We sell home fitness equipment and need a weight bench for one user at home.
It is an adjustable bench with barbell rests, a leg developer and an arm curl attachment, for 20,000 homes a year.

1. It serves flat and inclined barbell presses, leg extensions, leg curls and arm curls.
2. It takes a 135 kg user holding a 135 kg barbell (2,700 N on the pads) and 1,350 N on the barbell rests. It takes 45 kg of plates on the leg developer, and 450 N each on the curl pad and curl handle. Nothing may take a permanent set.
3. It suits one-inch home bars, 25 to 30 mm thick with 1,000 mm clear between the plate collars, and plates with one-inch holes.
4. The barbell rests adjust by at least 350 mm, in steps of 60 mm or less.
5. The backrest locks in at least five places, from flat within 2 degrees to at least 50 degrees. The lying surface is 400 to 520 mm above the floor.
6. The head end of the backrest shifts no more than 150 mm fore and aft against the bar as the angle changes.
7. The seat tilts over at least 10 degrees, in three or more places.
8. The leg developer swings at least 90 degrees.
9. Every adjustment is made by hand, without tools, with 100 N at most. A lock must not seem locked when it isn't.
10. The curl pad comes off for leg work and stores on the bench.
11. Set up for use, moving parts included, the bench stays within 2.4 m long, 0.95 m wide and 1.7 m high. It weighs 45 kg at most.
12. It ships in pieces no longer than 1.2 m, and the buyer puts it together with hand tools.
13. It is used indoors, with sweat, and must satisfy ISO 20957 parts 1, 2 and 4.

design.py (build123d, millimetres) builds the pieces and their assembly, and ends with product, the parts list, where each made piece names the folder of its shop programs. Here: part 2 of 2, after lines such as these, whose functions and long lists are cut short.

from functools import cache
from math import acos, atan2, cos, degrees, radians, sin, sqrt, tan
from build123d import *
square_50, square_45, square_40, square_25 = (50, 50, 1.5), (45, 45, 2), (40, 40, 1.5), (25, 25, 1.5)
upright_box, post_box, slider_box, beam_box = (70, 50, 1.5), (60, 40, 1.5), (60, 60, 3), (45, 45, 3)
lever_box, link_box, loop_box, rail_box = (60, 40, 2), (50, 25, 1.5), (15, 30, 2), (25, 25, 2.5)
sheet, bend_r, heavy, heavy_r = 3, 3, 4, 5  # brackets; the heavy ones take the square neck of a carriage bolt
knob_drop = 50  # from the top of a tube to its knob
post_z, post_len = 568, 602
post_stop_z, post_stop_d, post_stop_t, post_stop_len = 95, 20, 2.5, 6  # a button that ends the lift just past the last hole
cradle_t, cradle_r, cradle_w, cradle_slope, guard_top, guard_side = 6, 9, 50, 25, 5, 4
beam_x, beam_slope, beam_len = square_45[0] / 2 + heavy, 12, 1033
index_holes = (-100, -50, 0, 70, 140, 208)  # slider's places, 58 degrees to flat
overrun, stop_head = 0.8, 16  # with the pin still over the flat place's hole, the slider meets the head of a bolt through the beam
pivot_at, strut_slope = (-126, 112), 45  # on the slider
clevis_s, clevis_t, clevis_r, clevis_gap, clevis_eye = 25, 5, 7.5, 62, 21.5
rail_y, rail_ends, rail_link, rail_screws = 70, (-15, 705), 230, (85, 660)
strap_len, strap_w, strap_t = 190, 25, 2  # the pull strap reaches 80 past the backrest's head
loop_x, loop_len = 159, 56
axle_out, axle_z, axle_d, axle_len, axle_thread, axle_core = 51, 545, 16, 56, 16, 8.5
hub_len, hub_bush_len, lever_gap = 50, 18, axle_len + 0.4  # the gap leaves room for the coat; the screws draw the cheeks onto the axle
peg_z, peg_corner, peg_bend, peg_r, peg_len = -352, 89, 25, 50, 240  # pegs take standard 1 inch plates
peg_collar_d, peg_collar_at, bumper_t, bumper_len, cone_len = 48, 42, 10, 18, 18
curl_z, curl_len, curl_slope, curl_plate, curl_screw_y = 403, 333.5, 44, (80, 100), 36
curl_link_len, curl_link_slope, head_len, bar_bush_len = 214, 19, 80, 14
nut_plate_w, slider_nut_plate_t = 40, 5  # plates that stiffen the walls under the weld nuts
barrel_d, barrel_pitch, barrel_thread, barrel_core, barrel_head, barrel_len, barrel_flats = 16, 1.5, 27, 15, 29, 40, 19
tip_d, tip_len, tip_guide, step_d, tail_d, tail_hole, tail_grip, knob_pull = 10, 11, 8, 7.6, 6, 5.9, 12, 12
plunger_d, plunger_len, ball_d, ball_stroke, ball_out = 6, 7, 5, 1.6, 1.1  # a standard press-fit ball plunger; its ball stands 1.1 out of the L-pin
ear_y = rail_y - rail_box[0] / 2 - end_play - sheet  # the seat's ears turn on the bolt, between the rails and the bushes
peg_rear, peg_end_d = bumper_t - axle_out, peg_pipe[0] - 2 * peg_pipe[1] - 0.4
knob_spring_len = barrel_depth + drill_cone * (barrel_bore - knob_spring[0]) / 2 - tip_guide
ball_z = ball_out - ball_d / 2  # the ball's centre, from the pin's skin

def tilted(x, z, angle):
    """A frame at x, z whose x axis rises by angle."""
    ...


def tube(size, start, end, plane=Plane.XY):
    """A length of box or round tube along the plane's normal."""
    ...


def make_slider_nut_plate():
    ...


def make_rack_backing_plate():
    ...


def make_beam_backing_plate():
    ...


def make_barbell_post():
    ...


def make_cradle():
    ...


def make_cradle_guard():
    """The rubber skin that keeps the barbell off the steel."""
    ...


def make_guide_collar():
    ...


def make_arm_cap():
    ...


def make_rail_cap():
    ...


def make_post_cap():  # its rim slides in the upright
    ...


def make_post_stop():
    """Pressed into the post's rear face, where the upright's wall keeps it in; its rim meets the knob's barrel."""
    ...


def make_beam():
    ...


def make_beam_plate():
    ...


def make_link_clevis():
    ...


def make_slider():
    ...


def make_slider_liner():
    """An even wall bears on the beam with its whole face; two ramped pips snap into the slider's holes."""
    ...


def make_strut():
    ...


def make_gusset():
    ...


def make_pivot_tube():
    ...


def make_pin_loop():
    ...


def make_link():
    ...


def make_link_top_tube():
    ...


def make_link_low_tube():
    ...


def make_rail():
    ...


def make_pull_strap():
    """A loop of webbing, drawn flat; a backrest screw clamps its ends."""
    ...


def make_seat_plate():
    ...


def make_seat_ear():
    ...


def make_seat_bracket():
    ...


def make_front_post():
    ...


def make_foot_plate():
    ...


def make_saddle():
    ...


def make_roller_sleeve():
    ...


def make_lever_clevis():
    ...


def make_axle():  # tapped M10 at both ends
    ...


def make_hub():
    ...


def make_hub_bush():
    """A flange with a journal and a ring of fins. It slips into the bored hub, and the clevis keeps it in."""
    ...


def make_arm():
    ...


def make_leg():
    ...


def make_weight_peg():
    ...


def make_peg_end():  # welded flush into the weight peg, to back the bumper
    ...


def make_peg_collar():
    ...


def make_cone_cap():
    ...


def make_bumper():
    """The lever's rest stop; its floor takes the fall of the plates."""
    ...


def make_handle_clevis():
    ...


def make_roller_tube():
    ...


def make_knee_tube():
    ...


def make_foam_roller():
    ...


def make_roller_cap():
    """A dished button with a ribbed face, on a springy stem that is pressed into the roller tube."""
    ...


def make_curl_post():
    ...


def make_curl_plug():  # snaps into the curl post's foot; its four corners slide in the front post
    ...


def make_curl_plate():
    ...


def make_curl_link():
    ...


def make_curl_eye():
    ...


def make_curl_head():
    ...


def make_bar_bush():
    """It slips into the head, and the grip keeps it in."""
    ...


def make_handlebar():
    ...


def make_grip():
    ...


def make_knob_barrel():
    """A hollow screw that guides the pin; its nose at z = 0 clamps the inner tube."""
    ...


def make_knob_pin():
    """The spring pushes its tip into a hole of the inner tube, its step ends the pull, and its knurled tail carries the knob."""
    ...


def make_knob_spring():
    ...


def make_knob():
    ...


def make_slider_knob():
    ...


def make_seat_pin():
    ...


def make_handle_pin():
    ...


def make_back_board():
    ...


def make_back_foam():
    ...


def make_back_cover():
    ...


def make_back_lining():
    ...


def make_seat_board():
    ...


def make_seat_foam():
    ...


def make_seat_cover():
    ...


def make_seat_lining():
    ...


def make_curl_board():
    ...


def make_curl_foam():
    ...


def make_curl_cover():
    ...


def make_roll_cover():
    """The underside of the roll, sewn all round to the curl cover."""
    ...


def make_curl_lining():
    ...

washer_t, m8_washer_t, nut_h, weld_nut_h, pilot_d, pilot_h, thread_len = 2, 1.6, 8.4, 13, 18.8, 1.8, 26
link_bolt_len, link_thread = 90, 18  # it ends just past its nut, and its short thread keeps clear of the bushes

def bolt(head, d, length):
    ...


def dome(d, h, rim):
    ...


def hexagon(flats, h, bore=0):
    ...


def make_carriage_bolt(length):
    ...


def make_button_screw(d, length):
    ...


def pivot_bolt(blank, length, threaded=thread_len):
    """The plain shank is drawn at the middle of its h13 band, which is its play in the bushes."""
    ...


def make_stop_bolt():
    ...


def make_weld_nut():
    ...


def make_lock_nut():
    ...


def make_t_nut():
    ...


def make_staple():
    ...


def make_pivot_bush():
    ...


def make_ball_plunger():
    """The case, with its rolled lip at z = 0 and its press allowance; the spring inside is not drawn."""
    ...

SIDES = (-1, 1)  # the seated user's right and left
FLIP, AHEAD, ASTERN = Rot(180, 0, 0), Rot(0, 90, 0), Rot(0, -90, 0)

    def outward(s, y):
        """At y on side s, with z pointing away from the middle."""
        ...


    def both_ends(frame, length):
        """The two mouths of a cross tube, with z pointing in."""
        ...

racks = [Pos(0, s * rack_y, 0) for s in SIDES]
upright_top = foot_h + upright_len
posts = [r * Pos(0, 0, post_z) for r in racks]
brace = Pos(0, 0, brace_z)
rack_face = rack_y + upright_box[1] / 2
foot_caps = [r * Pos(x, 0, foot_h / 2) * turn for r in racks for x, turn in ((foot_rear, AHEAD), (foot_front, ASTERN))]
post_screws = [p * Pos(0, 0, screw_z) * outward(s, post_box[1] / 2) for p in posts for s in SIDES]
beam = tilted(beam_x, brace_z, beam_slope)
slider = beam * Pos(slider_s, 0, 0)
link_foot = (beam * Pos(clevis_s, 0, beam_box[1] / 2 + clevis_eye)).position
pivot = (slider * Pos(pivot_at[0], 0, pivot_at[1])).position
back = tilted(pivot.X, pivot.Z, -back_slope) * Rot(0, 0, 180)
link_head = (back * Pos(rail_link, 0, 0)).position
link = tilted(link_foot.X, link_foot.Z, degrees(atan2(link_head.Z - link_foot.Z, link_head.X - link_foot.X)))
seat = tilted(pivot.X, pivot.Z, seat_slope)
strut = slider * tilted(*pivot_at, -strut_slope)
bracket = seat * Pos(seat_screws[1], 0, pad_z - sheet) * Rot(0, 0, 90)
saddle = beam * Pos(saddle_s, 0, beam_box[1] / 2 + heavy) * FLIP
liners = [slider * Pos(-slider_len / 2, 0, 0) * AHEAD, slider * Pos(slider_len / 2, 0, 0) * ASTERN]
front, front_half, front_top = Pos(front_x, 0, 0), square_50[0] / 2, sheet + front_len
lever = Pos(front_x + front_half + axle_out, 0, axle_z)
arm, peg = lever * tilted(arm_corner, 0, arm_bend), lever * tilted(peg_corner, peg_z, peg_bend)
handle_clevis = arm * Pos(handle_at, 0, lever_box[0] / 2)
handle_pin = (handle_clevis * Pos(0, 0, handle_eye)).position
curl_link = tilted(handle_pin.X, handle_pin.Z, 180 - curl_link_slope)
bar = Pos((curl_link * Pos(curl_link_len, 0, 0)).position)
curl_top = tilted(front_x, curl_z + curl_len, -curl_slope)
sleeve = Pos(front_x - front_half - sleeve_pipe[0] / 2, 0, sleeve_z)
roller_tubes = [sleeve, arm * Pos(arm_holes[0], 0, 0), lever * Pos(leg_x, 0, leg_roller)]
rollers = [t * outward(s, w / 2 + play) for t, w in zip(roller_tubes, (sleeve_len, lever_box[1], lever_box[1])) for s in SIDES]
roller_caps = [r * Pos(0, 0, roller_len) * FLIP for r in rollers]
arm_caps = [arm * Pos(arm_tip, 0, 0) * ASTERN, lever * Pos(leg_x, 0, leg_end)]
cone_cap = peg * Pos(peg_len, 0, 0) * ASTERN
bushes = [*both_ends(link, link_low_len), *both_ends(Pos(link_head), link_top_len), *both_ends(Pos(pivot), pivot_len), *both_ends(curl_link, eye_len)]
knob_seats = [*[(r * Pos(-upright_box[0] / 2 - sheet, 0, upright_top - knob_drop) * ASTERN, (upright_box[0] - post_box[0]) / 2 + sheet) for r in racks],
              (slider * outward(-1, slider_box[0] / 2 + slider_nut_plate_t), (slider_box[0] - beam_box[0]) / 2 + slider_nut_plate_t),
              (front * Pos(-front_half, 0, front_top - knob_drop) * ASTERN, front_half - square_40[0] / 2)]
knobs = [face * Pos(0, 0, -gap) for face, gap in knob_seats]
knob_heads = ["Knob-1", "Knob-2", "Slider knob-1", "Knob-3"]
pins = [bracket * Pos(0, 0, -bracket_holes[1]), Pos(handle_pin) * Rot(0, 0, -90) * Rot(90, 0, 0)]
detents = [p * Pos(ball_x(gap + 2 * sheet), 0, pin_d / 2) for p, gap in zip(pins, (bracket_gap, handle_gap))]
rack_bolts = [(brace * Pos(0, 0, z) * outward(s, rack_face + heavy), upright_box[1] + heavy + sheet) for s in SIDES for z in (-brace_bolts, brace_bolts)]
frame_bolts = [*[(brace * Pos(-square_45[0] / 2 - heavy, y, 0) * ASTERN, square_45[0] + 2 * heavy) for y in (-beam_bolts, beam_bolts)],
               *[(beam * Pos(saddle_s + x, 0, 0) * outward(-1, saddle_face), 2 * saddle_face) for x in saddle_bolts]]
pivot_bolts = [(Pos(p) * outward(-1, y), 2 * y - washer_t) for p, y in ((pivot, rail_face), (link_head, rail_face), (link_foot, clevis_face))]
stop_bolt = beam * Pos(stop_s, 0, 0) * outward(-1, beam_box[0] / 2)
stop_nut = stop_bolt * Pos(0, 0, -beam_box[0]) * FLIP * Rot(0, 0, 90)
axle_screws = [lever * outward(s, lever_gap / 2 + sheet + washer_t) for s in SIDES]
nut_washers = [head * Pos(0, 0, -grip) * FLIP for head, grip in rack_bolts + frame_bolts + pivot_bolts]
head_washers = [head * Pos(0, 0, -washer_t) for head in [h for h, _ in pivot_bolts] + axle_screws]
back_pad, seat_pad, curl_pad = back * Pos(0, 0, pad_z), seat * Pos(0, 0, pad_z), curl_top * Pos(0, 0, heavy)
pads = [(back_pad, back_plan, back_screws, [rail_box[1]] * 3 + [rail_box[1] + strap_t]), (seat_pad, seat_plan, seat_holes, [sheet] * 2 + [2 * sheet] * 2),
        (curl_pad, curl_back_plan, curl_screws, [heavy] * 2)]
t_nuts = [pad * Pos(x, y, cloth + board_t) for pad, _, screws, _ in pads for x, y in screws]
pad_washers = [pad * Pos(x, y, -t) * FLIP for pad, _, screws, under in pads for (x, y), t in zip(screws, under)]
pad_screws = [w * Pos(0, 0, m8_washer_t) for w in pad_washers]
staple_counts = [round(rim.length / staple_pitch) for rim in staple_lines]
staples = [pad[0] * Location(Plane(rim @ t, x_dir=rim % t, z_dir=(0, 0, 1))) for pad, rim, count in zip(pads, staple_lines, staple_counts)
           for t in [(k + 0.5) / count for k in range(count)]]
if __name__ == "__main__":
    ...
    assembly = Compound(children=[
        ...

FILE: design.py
        *[brace * outward(s, rack_face) * Rot(0, 0, 90) * make_rack_backing_plate() for s in SIDES],  # Rack backing plate
        *[p * make_barbell_post() for p in posts],  # Barbell post
        *[p * tilted(0, post_len, -cradle_slope) * make_cradle() for p in posts],  # Cradle
        *[p * tilted(0, post_len, -cradle_slope) * make_cradle_guard() for p in posts],  # Cradle guard
        *[r * Pos(0, 0, upright_top) * FLIP * make_guide_collar() for r in racks],  # Guide collar
        *[p * make_post_cap() for p in posts],  # Post cap
        *[p * Pos(-post_box[0] / 2, 0, post_stop_z) * AHEAD * make_post_stop() for p in posts],  # Post stop
        *[p * bolt(dome(7, 2.6, 1.4), 3.5, 9.5) for p in post_screws],  # Cap screw
        beam * make_beam(),  # Beam-1
        brace * Pos(beam_x, 0, 0) * ASTERN * Rot(0, 0, 90) * make_beam_plate(),  # Beam plate-1
        brace * Pos(-square_45[0] / 2, 0, 0) * ASTERN * Rot(0, 0, 90) * make_beam_backing_plate(),  # Beam backing plate-1
        beam * Pos(clevis_s, 0, beam_box[1] / 2) * make_link_clevis(),  # Link clevis-1
        slider * make_slider(),  # Slider-1
        knob_seats[2][0] * Pos(0, 0, -slider_nut_plate_t) * make_slider_nut_plate(),  # Slider nut plate-1
        *[p * make_slider_liner() for p in liners],  # Slider liner
        strut * make_strut(),  # Strut-1
        *[slider * Pos(pivot_at[0], s * (link_box[0] + sheet) / 2 + sheet / 2, slider_box[1] / 2) * Rot(90, 0, 0) * make_gusset() for s in SIDES],  # Gusset
        Pos(pivot) * make_pivot_tube(),  # Pivot tube-1
        slider * Pos(loop_x, 0, (slider_box[1] + loop_box[0]) / 2) * make_pin_loop(),  # Pin loop-1
        link * make_link(),  # Link-1
        Pos(link_head) * make_link_top_tube(),  # Link top tube-1
        link * make_link_low_tube(),  # Link low tube-1
        *[p * make_pivot_bush() for p in bushes],  # Pivot bush
        back_pad * Pos(rail_screws[1] + (strap_len - strap_w) / 2, rail_y, -rail_box[1] - strap_t) * make_pull_strap(),  # Pull strap-1
        *[back * Pos(0, -s * rail_y, 0) * make_rail() for s in SIDES],  # Rail
        *[back * Pos(rail_ends[1], -s * rail_y, 0) * ASTERN * Rot(0, 0, 90) * make_rail_cap() for s in SIDES],  # Rail cap
        seat_pad * Pos(0, 0, -sheet) * make_seat_plate(),  # Seat plate-1
        *[seat * Pos(0, s * (ear_y + sheet / 2) + sheet / 2, 0) * Rot(90, 0, 0) * make_seat_ear() for s in SIDES],  # Seat ear
        bracket * make_seat_bracket(),  # Seat bracket-1
        front * Pos(0, 0, sheet) * make_front_post(),  # Front post-1
        front * make_foot_plate(),  # Foot plate-1
        saddle * make_saddle(),  # Saddle-1
        sleeve * make_roller_sleeve(),  # Roller sleeve-1
        lever * Pos(-axle_out, 0, 0) * AHEAD * Rot(0, 0, 180) * make_lever_clevis(),  # Lever clevis-1
        lever * Rot(90, 0, 0) * make_axle(),  # Axle-1
        lever * make_hub(),  # Hub-1
        *[p * make_hub_bush() for p in both_ends(lever, hub_len)],  # Hub bush
        lever * make_arm(),  # Arm-1
        lever * make_leg(),  # Leg-1
        lever * make_weight_peg(),  # Weight peg-1
        lever * Pos(peg_rear, 0, peg_z) * AHEAD * make_peg_end(),  # Peg end-1
        peg * Pos(peg_collar_at, 0, 0) * AHEAD * make_peg_collar(),  # Peg collar-1
        cone_cap * make_cone_cap(),  # Cone cap-1
        lever * Pos(peg_rear, 0, peg_z) * AHEAD * make_bumper(),  # Bumper-1
        *[p * make_arm_cap() for p in arm_caps],  # Arm cap
        handle_clevis * make_handle_clevis(),  # Handle clevis-1
        sleeve * make_knee_tube(),  # Knee tube-1
        *[p * make_roller_tube() for p in roller_tubes[1:]],  # Roller tube
        *[p * make_foam_roller() for p in rollers],  # Foam roller
        *[p * make_roller_cap() for p in roller_caps],  # Roller cap
        front * Pos(0, 0, curl_z) * make_curl_post(),  # Curl post-1
        front * Pos(0, 0, curl_z) * make_curl_plug(),  # Curl plug-1
        curl_top * make_curl_plate(),  # Curl plate-1
        curl_link * make_curl_link(),  # Curl link-1
        curl_link * make_curl_eye(),  # Curl eye-1
        bar * make_curl_head(),  # Curl head-1
        *[p * make_bar_bush() for p in both_ends(bar, head_len)],  # Bar bush
        bar * Rot(0, 0, 90) * make_handlebar(),  # Handlebar-1
        *[bar * Rot(0, 0, 90 * s) * make_grip() for s in SIDES],  # Grip

        *[face * Rot(0, 0, 90) * make_weld_nut() for face, _ in knob_seats],  # Weld nut
        *[p * make_knob_barrel() for p in knobs],  # Knob barrel
        *[p * make_knob_pin() for p in knobs],  # Knob pin
        *[p * Pos(0, 0, tip_guide) * make_knob_spring() for p in knobs],  # Knob spring
        *[knobs[n] * make_knob() for n in (0, 1, 3)],  # Knob
        knobs[2] * make_slider_knob(),  # Slider knob-1
        pins[0] * make_seat_pin(),  # Seat pin-1
        pins[1] * make_handle_pin(),  # Handle pin-1
        *[p * Pos(0, 0, ball_out - ball_stroke) * make_ball_plunger() for p in detents],  # Ball plunger
        *[p * Pos(0, 0, ball_z) * Sphere(ball_d / 2) for p in detents],  # Ball
        back_pad * make_back_board(),  # Back board-1
        back_pad * make_back_foam(),  # Back foam-1
        back_pad * make_back_cover(),  # Back cover-1
        back_pad * make_back_lining(),  # Back lining-1
        seat_pad * make_seat_board(),  # Seat board-1
        seat_pad * make_seat_foam(),  # Seat foam-1
        seat_pad * make_seat_cover(),  # Seat cover-1
        seat_pad * make_seat_lining(),  # Seat lining-1
        curl_pad * make_curl_board(),  # Curl board-1
        curl_pad * make_curl_foam(),  # Curl foam-1
        curl_pad * make_curl_cover(),  # Curl cover-1
        curl_pad * make_roll_cover(),  # Roll cover-1
        curl_pad * make_curl_lining(),  # Curl lining-1
        *[p * make_t_nut() for p in t_nuts],  # T-nut
        *[p * make_staple() for p in staples],  # Staple
        *[p * tube((16, 3.8), 0, m8_washer_t) for p in pad_washers],  # Pad washer
        *[p * make_button_screw(8, 40) for p in pad_screws[:4]],  # Backrest screw
        *[p * make_button_screw(8, 20) for p in pad_screws[4:]],  # Pad screw
        *[p * make_carriage_bolt(75) for p, _ in rack_bolts],  # Rack bolt
        *[p * make_carriage_bolt(70) for p, _ in frame_bolts],  # Beam bolt
        *[p * pivot_bolt(bolt(hexagon(16, 6.4), 10, 185), 185) for p, _ in pivot_bolts[:2]],  # Rail bolt
        pivot_bolts[2][0] * pivot_bolt(make_button_screw(10, link_bolt_len), link_bolt_len, link_thread),  # Link bolt-1
        stop_bolt * make_stop_bolt(),  # Stop bolt-1
        *[p * make_button_screw(10, 16) for p in axle_screws],  # Axle screw, thread lock
        *[p * tube((20, 4.75), 0, washer_t) for p in nut_washers + head_washers],  # Washer
        *[p * Pos(0, 0, washer_t) * make_lock_nut() for p in nut_washers],  # Lock nut
        stop_nut * make_lock_nut(),  # Lock nut-12
    ])

    UP, DOWN, FRONT, REAR, RIGHT, LEFT = (0, 0, 1), (0, 0, -1), (1, 0, 0), (-1, 0, 0), (0, -1, 0), (0, 1, 0)
    joins = []

    def along(frame, x=0, z=0):
        return tuple(Plane(frame).x_dir * x + Plane(frame).z_dir * z)

    def named(piece, *numbers):
        return [f"{piece}-{n}" for n in numbers]

    def firsts(*pieces):
        return [f"{piece}-1" for piece in pieces]

    def put(copy, way=None, travel=100, how=None, *onto, **more):
        """A step of assembly, and the joins that it makes."""
        joins.extend([copy, other, how] for other in onto)
        return {"put": [copy], **({"from": way, "travel": travel} if way else {}), **more}

    def weld(copy, way, *onto, travel=100):  # MIG
        return put(copy, way, travel, "weld", *onto)

    def press(piece, n, frames, onto):
        return put(f"{piece}-{n}", along(frames[n - 1], z=-1), 40, "press", onto)

    def group(name, first, *steps):
        return {"group": name, "steps": [put(first), *steps]}

    def nutted(copy, head, n, washer=None):
        """A bolt with nut n, and a washer under its head if it has one."""
        out, back_out = along(head, z=1), along(head, z=-1)
        return [*([put(f"Washer-{washer}", out, 20)] if washer else []), put(copy, out, 190), put(f"Washer-{n}", back_out, 30), put(f"Lock nut-{n}", back_out, 30)]

    def knob(n):
        out, inward = along(knobs[n - 1], z=1), along(knobs[n - 1], z=-1)
        return [group(f"knob {n}", f"Knob barrel-{n}", put(f"Knob spring-{n}", inward, 35), put(f"Knob pin-{n}", inward, 60),
                      put(knob_heads[n - 1], out, 30, "press", f"Knob pin-{n}")), put(f"@knob {n}", out, 40)]

    def pin(name, n):
        joins.append([f"Ball plunger-{n}", f"{name}-1", "press"])
        return [group(name, f"{name}-1", {"put": [f"Ball plunger-{n}", f"Ball-{n}"], "from": along(detents[n - 1], z=1), "travel": 12}),
                put(f"@{name}", along(pins[n - 1], x=-1))]

    def pad_staples(n):
        return named("Staple", *range(sum(staple_counts[:n]) + 1, sum(staple_counts[:n + 1]) + 1))

    def upholster(name, n, nuts, *more):
        top, under, wood = along(pads[n][0], z=1), along(pads[n][0], z=-1), f"{name} board-1"
        return group(f"{name} pad", wood, *[put(f"T-nut-{k}", top, 20, "press", wood) for k in nuts], put(f"{name} foam-1", top, 120, "glue", wood),
                     put(f"{name} cover-1", top, 120), *more, put(f"{name} lining-1", under, 60, "glue", wood), {"put": pad_staples(n), "from": under, "travel": 15})

    def screw_down(n, screws, washers):
        return [{"put": copies, "from": along(pads[n][0], z=-1), "travel": 42} for copies in (named("Pad washer", *washers), screws)]

    def upright(n, *more):
        return group(f"upright {n}", f"Foot-{n}", weld(f"Upright-{n}", UP, f"Foot-{n}"),
                     *[weld(f"Crush sleeve-{k}", RIGHT, f"Upright-{n}") for k in (2 * n - 1, 2 * n)],
                     weld(f"Upright nut plate-{n}", REAR, f"Upright-{n}"), weld(f"Weld nut-{n}", REAR, f"Upright nut plate-{n}"), *more,
                     *[press("Foot cap", k, foot_caps, f"Foot-{n}") for k in (2 * n - 1, 2 * n)])

    def barbell_post(n):
        post = f"Barbell post-{n}"
        return [group(f"post {n}", post, weld(f"Cradle-{n}", UP, post), put(f"Cradle guard-{n}", UP, 200, "glue", f"Cradle-{n}"),
                      put(f"Guide collar-{n}", DOWN, 320, "snap", f"Upright-{n}"), put(f"Post stop-{n}", REAR, 20, "press", post), put(f"Post cap-{n}", DOWN, 30),
                      put(f"Cap screw-{2 * n - 1}", RIGHT, 20), put(f"Cap screw-{2 * n}", LEFT, 20)), put(f"@post {n}", UP, 320), *knob(n)]

    spindles = ["Knee tube-1", *named("Roller tube", 1, 2)]
    order = [
        upright(1, weld("Socket-1", UP, "Foot-1"), put("Socket liner-1", UP, 40, "snap", "Socket-1")), upright(2),
        group("brace", "Brace-1", weld("Brace plate-1", RIGHT, "Brace-1"), weld("Brace plate-2", LEFT, "Brace-1")),
        put("@upright 1"), put("@brace", LEFT), put("@upright 2", LEFT), put("Rack backing plate-1", RIGHT), put("Rack backing plate-2", LEFT),
        *[step for n, (head, _) in enumerate(rack_bolts, 1) for step in nutted(f"Rack bolt-{n}", head, n)],
        *barbell_post(1), *barbell_post(2),
        group("slider", "Slider-1", weld("Strut-1", UP, "Slider-1"), *[weld(gusset, UP, "Slider-1", "Strut-1") for gusset in named("Gusset", 1, 2)],
              weld("Pivot tube-1", along(strut, x=-1), "Strut-1"), weld("Pin loop-1", UP, "Slider-1"), weld("Slider nut plate-1", RIGHT, "Slider-1"), weld("Weld nut-3", RIGHT, "Slider nut plate-1"),
              *[put(f"Slider liner-{n}", along(p, z=-1), 40, "snap", "Slider-1") for n, p in enumerate(liners, 1)],
              *[press("Pivot bush", n, bushes, "Pivot tube-1") for n in (5, 6)]),
        group("beam", "Beam-1", weld("Beam plate-1", REAR, "Beam-1"), weld("Link clevis-1", UP, "Beam-1"), put("@slider", along(beam, x=1), 800), *knob(3),
              put("Stop bolt-1", RIGHT), put("Lock nut-12", LEFT, 25)),
        put("@beam", FRONT), put("Beam backing plate-1", REAR),
        *[step for n in (1, 2) for step in nutted(f"Beam bolt-{n}", frame_bolts[n - 1][0], n + 4)],
        group("front post", "Foot plate-1", weld("Front post-1", UP, "Foot plate-1"), weld("Saddle-1", REAR, "Front post-1"), weld("Roller sleeve-1", REAR, "Front post-1"),
              weld("Lever clevis-1", FRONT, "Front post-1"), weld("Weld nut-4", REAR, "Front post-1"), put("Socket liner-2", UP, 40, "snap", "Front post-1")),
        put("@front post", along(beam, x=1), 150),
        *[step for n in (3, 4) for step in nutted(f"Beam bolt-{n}", frame_bolts[n - 1][0], n + 4)],
        group("lever", "Arm-1", weld("Hub-1", REAR, "Arm-1"), weld("Leg-1", DOWN, "Arm-1"), weld("Weight peg-1", FRONT, "Leg-1", travel=120), weld("Peg end-1", REAR, "Weight peg-1"),
              weld("Peg collar-1", along(peg, x=1), "Weight peg-1", travel=220), weld("Handle clevis-1", along(arm, z=1), "Arm-1"),
              press("Arm cap", 1, arm_caps, "Arm-1"), press("Arm cap", 2, arm_caps, "Leg-1"), press("Cone cap", 1, [cone_cap], "Weight peg-1"),
              put("Bumper-1", REAR, 30, "press", "Weight peg-1"), put("Hub bush-1", RIGHT, 30), put("Hub bush-2", LEFT, 30),
              put("Axle-1", RIGHT)),
        put("@lever", FRONT), put("Washer-15", RIGHT), put("Axle screw, thread lock-1", RIGHT), put("Washer-16", LEFT), put("Axle screw, thread lock-2", LEFT),
        group("link", "Link-1", weld("Link low tube-1", along(link, x=-1), "Link-1"), weld("Link top tube-1", along(link, x=1), "Link-1"),
              *[press("Pivot bush", n, bushes, "Link low tube-1" if n < 3 else "Link top tube-1") for n in (1, 2, 3, 4)]),
        put("@link", UP), *nutted("Link bolt-1", pivot_bolts[2][0], 11, 14),
        group("seat frame", "Seat plate-1", *[weld(ear, DOWN, "Seat plate-1") for ear in named("Seat ear", 1, 2)]),
        put("@seat frame", UP, 150),
        *[step for n, way in ((1, RIGHT), (2, LEFT))
          for step in (group(f"rail {n}", f"Rail-{n}", put(f"Rail cap-{n}", along(back, x=1), 30, "press", f"Rail-{n}")), put(f"@rail {n}", way))],
        *nutted("Rail bolt-1", pivot_bolts[0][0], 9, 12), *nutted("Rail bolt-2", pivot_bolts[1][0], 10, 13),
        upholster("Seat", 1, (5, 6, 7, 8)), put("@Seat pad", UP), put("Seat bracket-1", along(seat, z=-1), 130),
        *screw_down(1, named("Pad screw", 1, 2, 3, 4), (5, 6, 7, 8)), *pin("Seat pin", 1),
        upholster("Back", 0, (1, 2, 3, 4)), put("@Back pad", along(back, z=1)), put("Pull strap-1", along(back, z=-1)), *screw_down(0, named("Backrest screw", 1, 2, 3, 4), (1, 2, 3, 4)),
        upholster("Curl", 2, (9, 10), put("Roll cover-1", along(curl_pad, z=-1), 60, "sew", "Curl cover-1")),
        group("curl rest", "Curl post-1", weld("Curl plate-1", UP, "Curl post-1"), put("Curl plug-1", DOWN, 30, "snap", "Curl post-1"), put("@Curl pad", along(curl_pad, z=1)),
              *screw_down(2, named("Pad screw", 5, 6), (9, 10))),
        put("@curl rest", UP, 240), *knob(4),
        group("curl handle", "Curl head-1", weld("Curl link-1", along(curl_link, x=-1), "Curl head-1"), weld("Curl eye-1", along(curl_link, x=-1), "Curl link-1"),
              *[press("Pivot bush", n, bushes, "Curl eye-1") for n in (7, 8)], put("Handlebar-1", along="Curl head-1"),
              *[put(bush, along="Handlebar-1") for bush in named("Bar bush", 1, 2)],
              *[put(grip, None, 0, "press", "Handlebar-1", along="Handlebar-1") for grip in named("Grip", 1, 2)]),
        put("@curl handle", along(arm, z=1)), *pin("Handle pin", 2),
        *[put(spindle, RIGHT, 250) for spindle in spindles],
        *[put(f"Foam roller-{n}", along(p, z=1), 200, "press", spindles[(n - 1) // 2]) for n, p in enumerate(rollers, 1)],
        *[press("Roller cap", n, roller_caps, spindles[(n - 1) // 2]) for n in range(1, 7)],
        put("Spring clip-1", along(peg, x=1), 160, "clamp", "Weight peg-1"),
    ]

    def made(material, finish, *names, **more):
        return {name: {"folder": name.lower().replace(" ", "_"), "material": material, "finish": finish, **more} for name in names}

    def thread(d, pitch, start, end, male=True):
        return {"male": male, "d": d, "pitch": pitch, "from": [0, 0, start], "to": [0, 0, end]}

    def bought(name, *threads):
        return {"bought": name, "material": "steel", "finish": "zinc steel", "threads": list(threads)}

    def joint(name, kind, on, at, axis, limits=None, **more):
        return {"name": name, "type": kind, "on": on, "moves": name, "at": tuple(at), "axis": axis, **({"range": limits} if limits else {}), **more}

    pieces = {
        **made("mild steel S235", "light grey paint", "Foot", "Upright", "Crush sleeve", "Upright nut plate", "Socket", "Brace", "Brace plate", "Rack backing plate",
               "Beam plate", "Beam backing plate", "Strut", "Gusset", "Pivot tube", "Pin loop", "Link", "Link top tube", "Link low tube",
               "Seat plate", "Seat ear", "Seat bracket", "Front post", "Foot plate", "Saddle", "Roller sleeve", "Hub", "Arm", "Leg",
               "Peg collar", "Peg end", "Handle clevis", "Knee tube", "Roller tube", "Curl link", "Curl eye", "Curl head", "Handlebar"),
        **made("structural steel S355", "light grey paint", "Beam", "Link clevis", "Slider", "Slider nut plate", "Rail", "Lever clevis", "Weight peg"),
        # A knob's nose and pin rub on the sliding posts, so these are plated after welding, with their cradles and plate
        **made("mild steel S235", "zinc steel", "Barbell post", "Curl post"),
        **made("structural steel S355", "zinc steel", "Cradle", "Curl plate"),
        **made("mild steel S235", "zinc steel", "Seat pin", "Handle pin"),
        **made("free-cutting steel 11SMnPb30", "zinc steel", "Axle"),
        **made("bolt steel 23MnB4", "zinc steel", "Knob barrel", "Knob pin"),
        **made("spring steel", "steel", "Knob spring"),
        **made("PP", "black plastic", "Socket liner", "Guide collar", "Post cap", "Post stop", "Slider liner", "Curl plug", "Knob", "Slider knob"),
        **made("LDPE", "black plastic", "Foot cap", "Rail cap", "Arm cap", "Roller cap", flexible=True),  # their 1.5 walls spring
        **made("TPE", "black plastic", "Cone cap"),
        **made("acetal (POM)", "black plastic", "Hub bush", "Bar bush"),
        **made("rubber EPDM", "black rubber", "Bumper", "Grip", "Cradle guard"),
        **made("foam", "dark grey plastic", "Foam roller", "Back foam", "Seat foam", "Curl foam"),
        **made("fabric", "dark grey plastic", "Back cover", "Seat cover", "Curl cover", "Roll cover", "Back lining", "Seat lining", "Curl lining", "Pull strap"),
        **made("plywood", "plywood", "Back board", "Seat board", "Curl board"),
        "Cap screw": {"bought": "TAPPING 3.5x9.5"}, "Washer": {"bought": "ISO7089 M10"}, "Pad washer": {"bought": "ISO7089 M8"}, "Lock nut": {"bought": "ISO7040 M10"},
        "Backrest screw": {"bought": "ISO7380 M8x40"}, "Pad screw": {"bought": "ISO7380 M8x20"},
        "Axle screw, thread lock": {"bought": "ISO7380 M10x16"}, "Stop bolt": {"bought": "ISO4762 M10x60"},
        "Rack bolt": bought("carriage bolt ISO 8678 M10 x 75, 8.8", thread(10, 1.5, thread_len - 75, -75)),
        "Beam bolt": bought("carriage bolt ISO 8678 M10 x 70, 8.8", thread(10, 1.5, thread_len - 70, -70)),
        "Rail bolt": bought("hexagon bolt M10 x 185, part threaded, 8.8", thread(10, 1.5, thread_len - 185, -185)),
        "Link bolt": bought(f"button head bolt M10 x {link_bolt_len}, part threaded {link_thread} long, 10.9", thread(10, 1.5, link_thread - link_bolt_len, -link_bolt_len)),
        "Weld nut": {**bought("hexagon weld nut DIN 929 M16 x 1.5", thread(barrel_d, barrel_pitch, -pilot_h, weld_nut_h, False)), "finish": "light grey paint"},
        "T-nut": bought("four-prong T-nut M8 x 11", thread(8, 1.25, 1.2, -11, False)),
        "Pivot bush": {**bought("sintered iron flanged bush 10 x 15 x 16"), "finish": "steel"},
        **{part: {"bought": "press-fit ball plunger 6 x 7, spring loaded 5 to 11 N, stroke 1.6", "material": "stainless steel", "finish": "stainless steel"}
           for part in ("Ball plunger", "Ball")},
        "Staple": bought("upholstery staple 10 x 9"),
        "Spring clip": {**bought("spring clip collar for 1 inch bars"), "material": "spring steel", "flexible": True},
    }
    pieces["Knob barrel"]["threads"] = [thread(barrel_d, barrel_pitch, 0, barrel_thread)]
    loosened, unscrewed = 360, 360 * barrel_thread / barrel_pitch  # degrees of a barrel
    locks, pin_names = ("right", "left", "slider", "curl"), ("seat pin", "handle pin")
    lever_stop, handle_stops, seat_stops, curl_travel = 104, (-149.3, 41), (-6.3, 10.3), (-94.6, 500)
    post_travel = (-266.4, upright_top - knob_drop - (barrel_d + post_stop_d) / 2 - post_stop_z - post_z)
    slider_travel = (-213.7, index_holes[-1] + overrun)

    def unlocked(lock):
        """A knob is given one turn back, and pulled."""
        return {f"{lock} barrel": loosened, f"{lock} knob": knob_pull}

    def spring(copy, frame, low, length, first, second):
        return {"copy": copy, "from": [first, tuple((frame * Pos(0, 0, low)).position)], "to": [second, tuple((frame * Pos(0, 0, low + length)).position)]}

    product = {
        "name": "Adjustable weight bench with leg developer and arm curl attachment",
        "yearly": 20000,
        "pieces": pieces,
        "bodies": {
            "frame": ["Beam-1"],
            **{name: [f"Barbell post-{n}", f"Cradle-{n}", f"Cradle guard-{n}", f"Post cap-{n}", f"Post stop-{n}", *named("Cap screw", 2 * n - 1, 2 * n)]
               for n, name in ((1, "right post"), (2, "left post"))},
            **{f"{lock} barrel": [f"Knob barrel-{n}", f"Knob spring-{n}"] for n, lock in enumerate(locks, 1)},
            **{f"{lock} knob": [f"Knob pin-{n}", knob_heads[n - 1]] for n, lock in enumerate(locks, 1)},
            "slider": [*firsts("Slider", "Slider nut plate", "Strut", "Pivot tube", "Pin loop"), *named("Gusset", 1, 2), "Weld nut-3", *named("Slider liner", 1, 2), *named("Pivot bush", 5, 6)],
            "link": [*firsts("Link", "Link top tube", "Link low tube"), *named("Pivot bush", 1, 2, 3, 4)],
            "backrest": [*firsts("Back board", "Back foam", "Back cover", "Back lining", "Pull strap"), *pad_staples(0), *named("Washer", 9, 10, 12, 13), *named("Lock nut", 9, 10),
                         *[c for piece in ("Rail", "Rail cap", "Rail bolt") for c in named(piece, 1, 2)],
                         *[c for piece in ("T-nut", "Pad washer", "Backrest screw") for c in named(piece, 1, 2, 3, 4)]],
            "seat": [*firsts("Seat plate", "Seat bracket", "Seat board", "Seat foam", "Seat cover", "Seat lining"), *pad_staples(1), *named("Seat ear", 1, 2),
                     *named("T-nut", 5, 6, 7, 8), *named("Pad washer", 5, 6, 7, 8), *named("Pad screw", 1, 2, 3, 4)],
            "seat pin": ["Seat pin-1", "Ball plunger-1"], "seat pin ball": ["Ball-1"],
            "handle pin": ["Handle pin-1", "Ball plunger-2"], "handle pin ball": ["Ball-2"],
            "lever": [*firsts("Hub", "Arm", "Leg", "Weight peg", "Peg end", "Peg collar", "Bumper", "Handle clevis"), "Cone cap-1", "Spring clip-1",
                      *named("Hub bush", 1, 2), *named("Arm cap", 1, 2), *spindles[1:], *named("Foam roller", 3, 4, 5, 6), *named("Roller cap", 3, 4, 5, 6)],
            "curl handle": [*firsts("Curl link", "Curl eye", "Curl head"), *named("Pivot bush", 7, 8), *named("Bar bush", 1, 2)],
            "handlebar": ["Handlebar-1", *named("Grip", 1, 2)],
            "curl pad": [*firsts("Curl post", "Curl plug", "Curl plate", "Curl board", "Curl foam", "Curl cover", "Roll cover", "Curl lining"), *pad_staples(2),
                         *named("T-nut", 9, 10), *named("Pad washer", 9, 10), *named("Pad screw", 5, 6)],
        },
        "joins": joins,
        "joints": [
            *[joint(f"{lock} barrel", "screw", "slider" if lock == "slider" else "frame", p.position, along(p, z=1), (0, unscrewed), pitch=barrel_pitch, comes_out=True)
              for lock, p in zip(locks, knobs)],
            *[joint(f"{lock} knob", "slide", f"{lock} barrel", p.position, along(p, z=1), (0, knob_pull)) for lock, p in zip(locks, knobs)],
            *[joint(f"{side} post", "slide", "frame", posts[n - 1].position, UP, post_travel, after=unlocked(side), holds_by=[f"Knob pin-{n}", f"Barbell post-{n}"])
              for n, side in ((1, "right"), (2, "left"))],
            joint("slider", "slide", "frame", slider.position, along(beam, x=1), slider_travel, after=unlocked("slider"), holds_by=["Knob pin-3", "Beam-1"]),
            joint("backrest", "hinge", "slider", pivot, LEFT),
            joint("link", "hinge", "frame", link_foot, LEFT),
            joint("seat pin", "slide", "seat", pins[0].position, RIGHT, (0, 90), comes_out=True),
            joint("handle pin", "slide", "lever", handle_pin, LEFT, (0, 210), comes_out=True),
            *[joint(f"{name} ball", "slide", name, p.position, along(p, z=1), (-ball_stroke, 0)) for name, p in zip(pin_names, detents)],
            joint("seat", "hinge", "slider", pivot, RIGHT, seat_stops, after={"seat pin": 80}, holds_by=["Seat pin-1", "Pin loop-1"]),
            # With the curl pad fitted, the lever meets it at 85 degrees. For leg work pad and handle come off; here the handle swings clear
            joint("lever", "hinge", "frame", lever.position, RIGHT, (0, lever_stop), holds_by="hand",
                  after={**unlocked("curl"), "curl pad": curl_travel[1], "curl handle": -100}),
            joint("curl handle", "hinge", "lever", handle_pin, RIGHT, handle_stops, holds_by="posed"),
            joint("handlebar", "hinge", "curl handle", bar.position, RIGHT, holds_by="hand"),
            joint("curl pad", "slide", "frame", curl_top.position, UP, curl_travel, after=unlocked("curl"), comes_out=True, holds_by=["Knob pin-4", "Curl post-1"]),
        ],
        "loops": [{"between": ["link", "backrest"], "at": tuple(link_head), "axis": LEFT}],
        "springs": [spring(f"Knob spring-{n}", knobs[n - 1], tip_guide, knob_spring_len, f"{lock} knob", f"{lock} barrel") for n, lock in enumerate(locks, 1)],
        "followers": [{"joint": "seat pin ball", "between": ["Ball-1", "Seat bracket-1", "Pin loop-1"], "toward": 1},
                      {"joint": "handle pin ball", "between": ["Ball-2", "Handle clevis-1", *named("Pivot bush", 7, 8)], "toward": 1}],

        "stops": [*[{"joint": f"{side} post", "at": post_travel[0], "between": [f"Cradle-{n}", f"Guide collar-{n}"]} for n, side in ((1, "right"), (2, "left"))],
                  *[{"joint": f"{side} post", "at": post_travel[1], "between": [f"Post stop-{n}", f"Knob barrel-{n}"]} for n, side in ((1, "right"), (2, "left"))],
                  *[{"joint": f"{lock} knob", "at": knob_pull, "between": [f"Knob pin-{n}", f"Knob barrel-{n}"]} for n, lock in enumerate(locks, 1)],
                  {"joint": "slider", "at": slider_travel[0], "between": ["Slider liner-1", "Link clevis-1"]},
                  {"joint": "slider", "at": slider_travel[1], "between": ["Slider liner-2", "Stop bolt-1"]},
                  {"joint": "lever", "at": 0, "between": ["Bumper-1", "Front post-1"]},
                  {"joint": "seat", "at": seat_stops[1], "between": ["Seat bracket-1", "Slider-1"]},
                  {"joint": "curl handle", "at": handle_stops[1], "between": ["Curl head-1", "Arm-1"]}],
        "order": order,
        "show": [{"move": {"lever": 55, "curl handle": -95}, "seconds": 1.2}, {"move": {"lever": 0, "curl handle": 0}, "seconds": 1.2},
                 {"move": unlocked("slider"), "seconds": 0.6}, {"move": {"slider": index_holes[-1]}, "seconds": 1.3},
                 {"move": {"slider": 0}, "seconds": 1.3}, {"move": {"slider knob": 0}, "seconds": 0.2}, {"move": {"slider barrel": 0}, "seconds": 0.4}],
        "carries": [{"on": ["Seat cover-1", "Back cover-1"], "newtons": 2700},  # the user with the barbell
                    {"on": named("Cradle guard", 1, 2), "newtons": 1350}, {"on": ["Weight peg-1"], "newtons": 450}],
        "spec": {"loads": [{"on": "Curl cover-1", "newtons": 450, "way": along(curl_pad, z=-1)}, {"on": "Handlebar-1", "newtons": 450, "way": UP}]},
    }
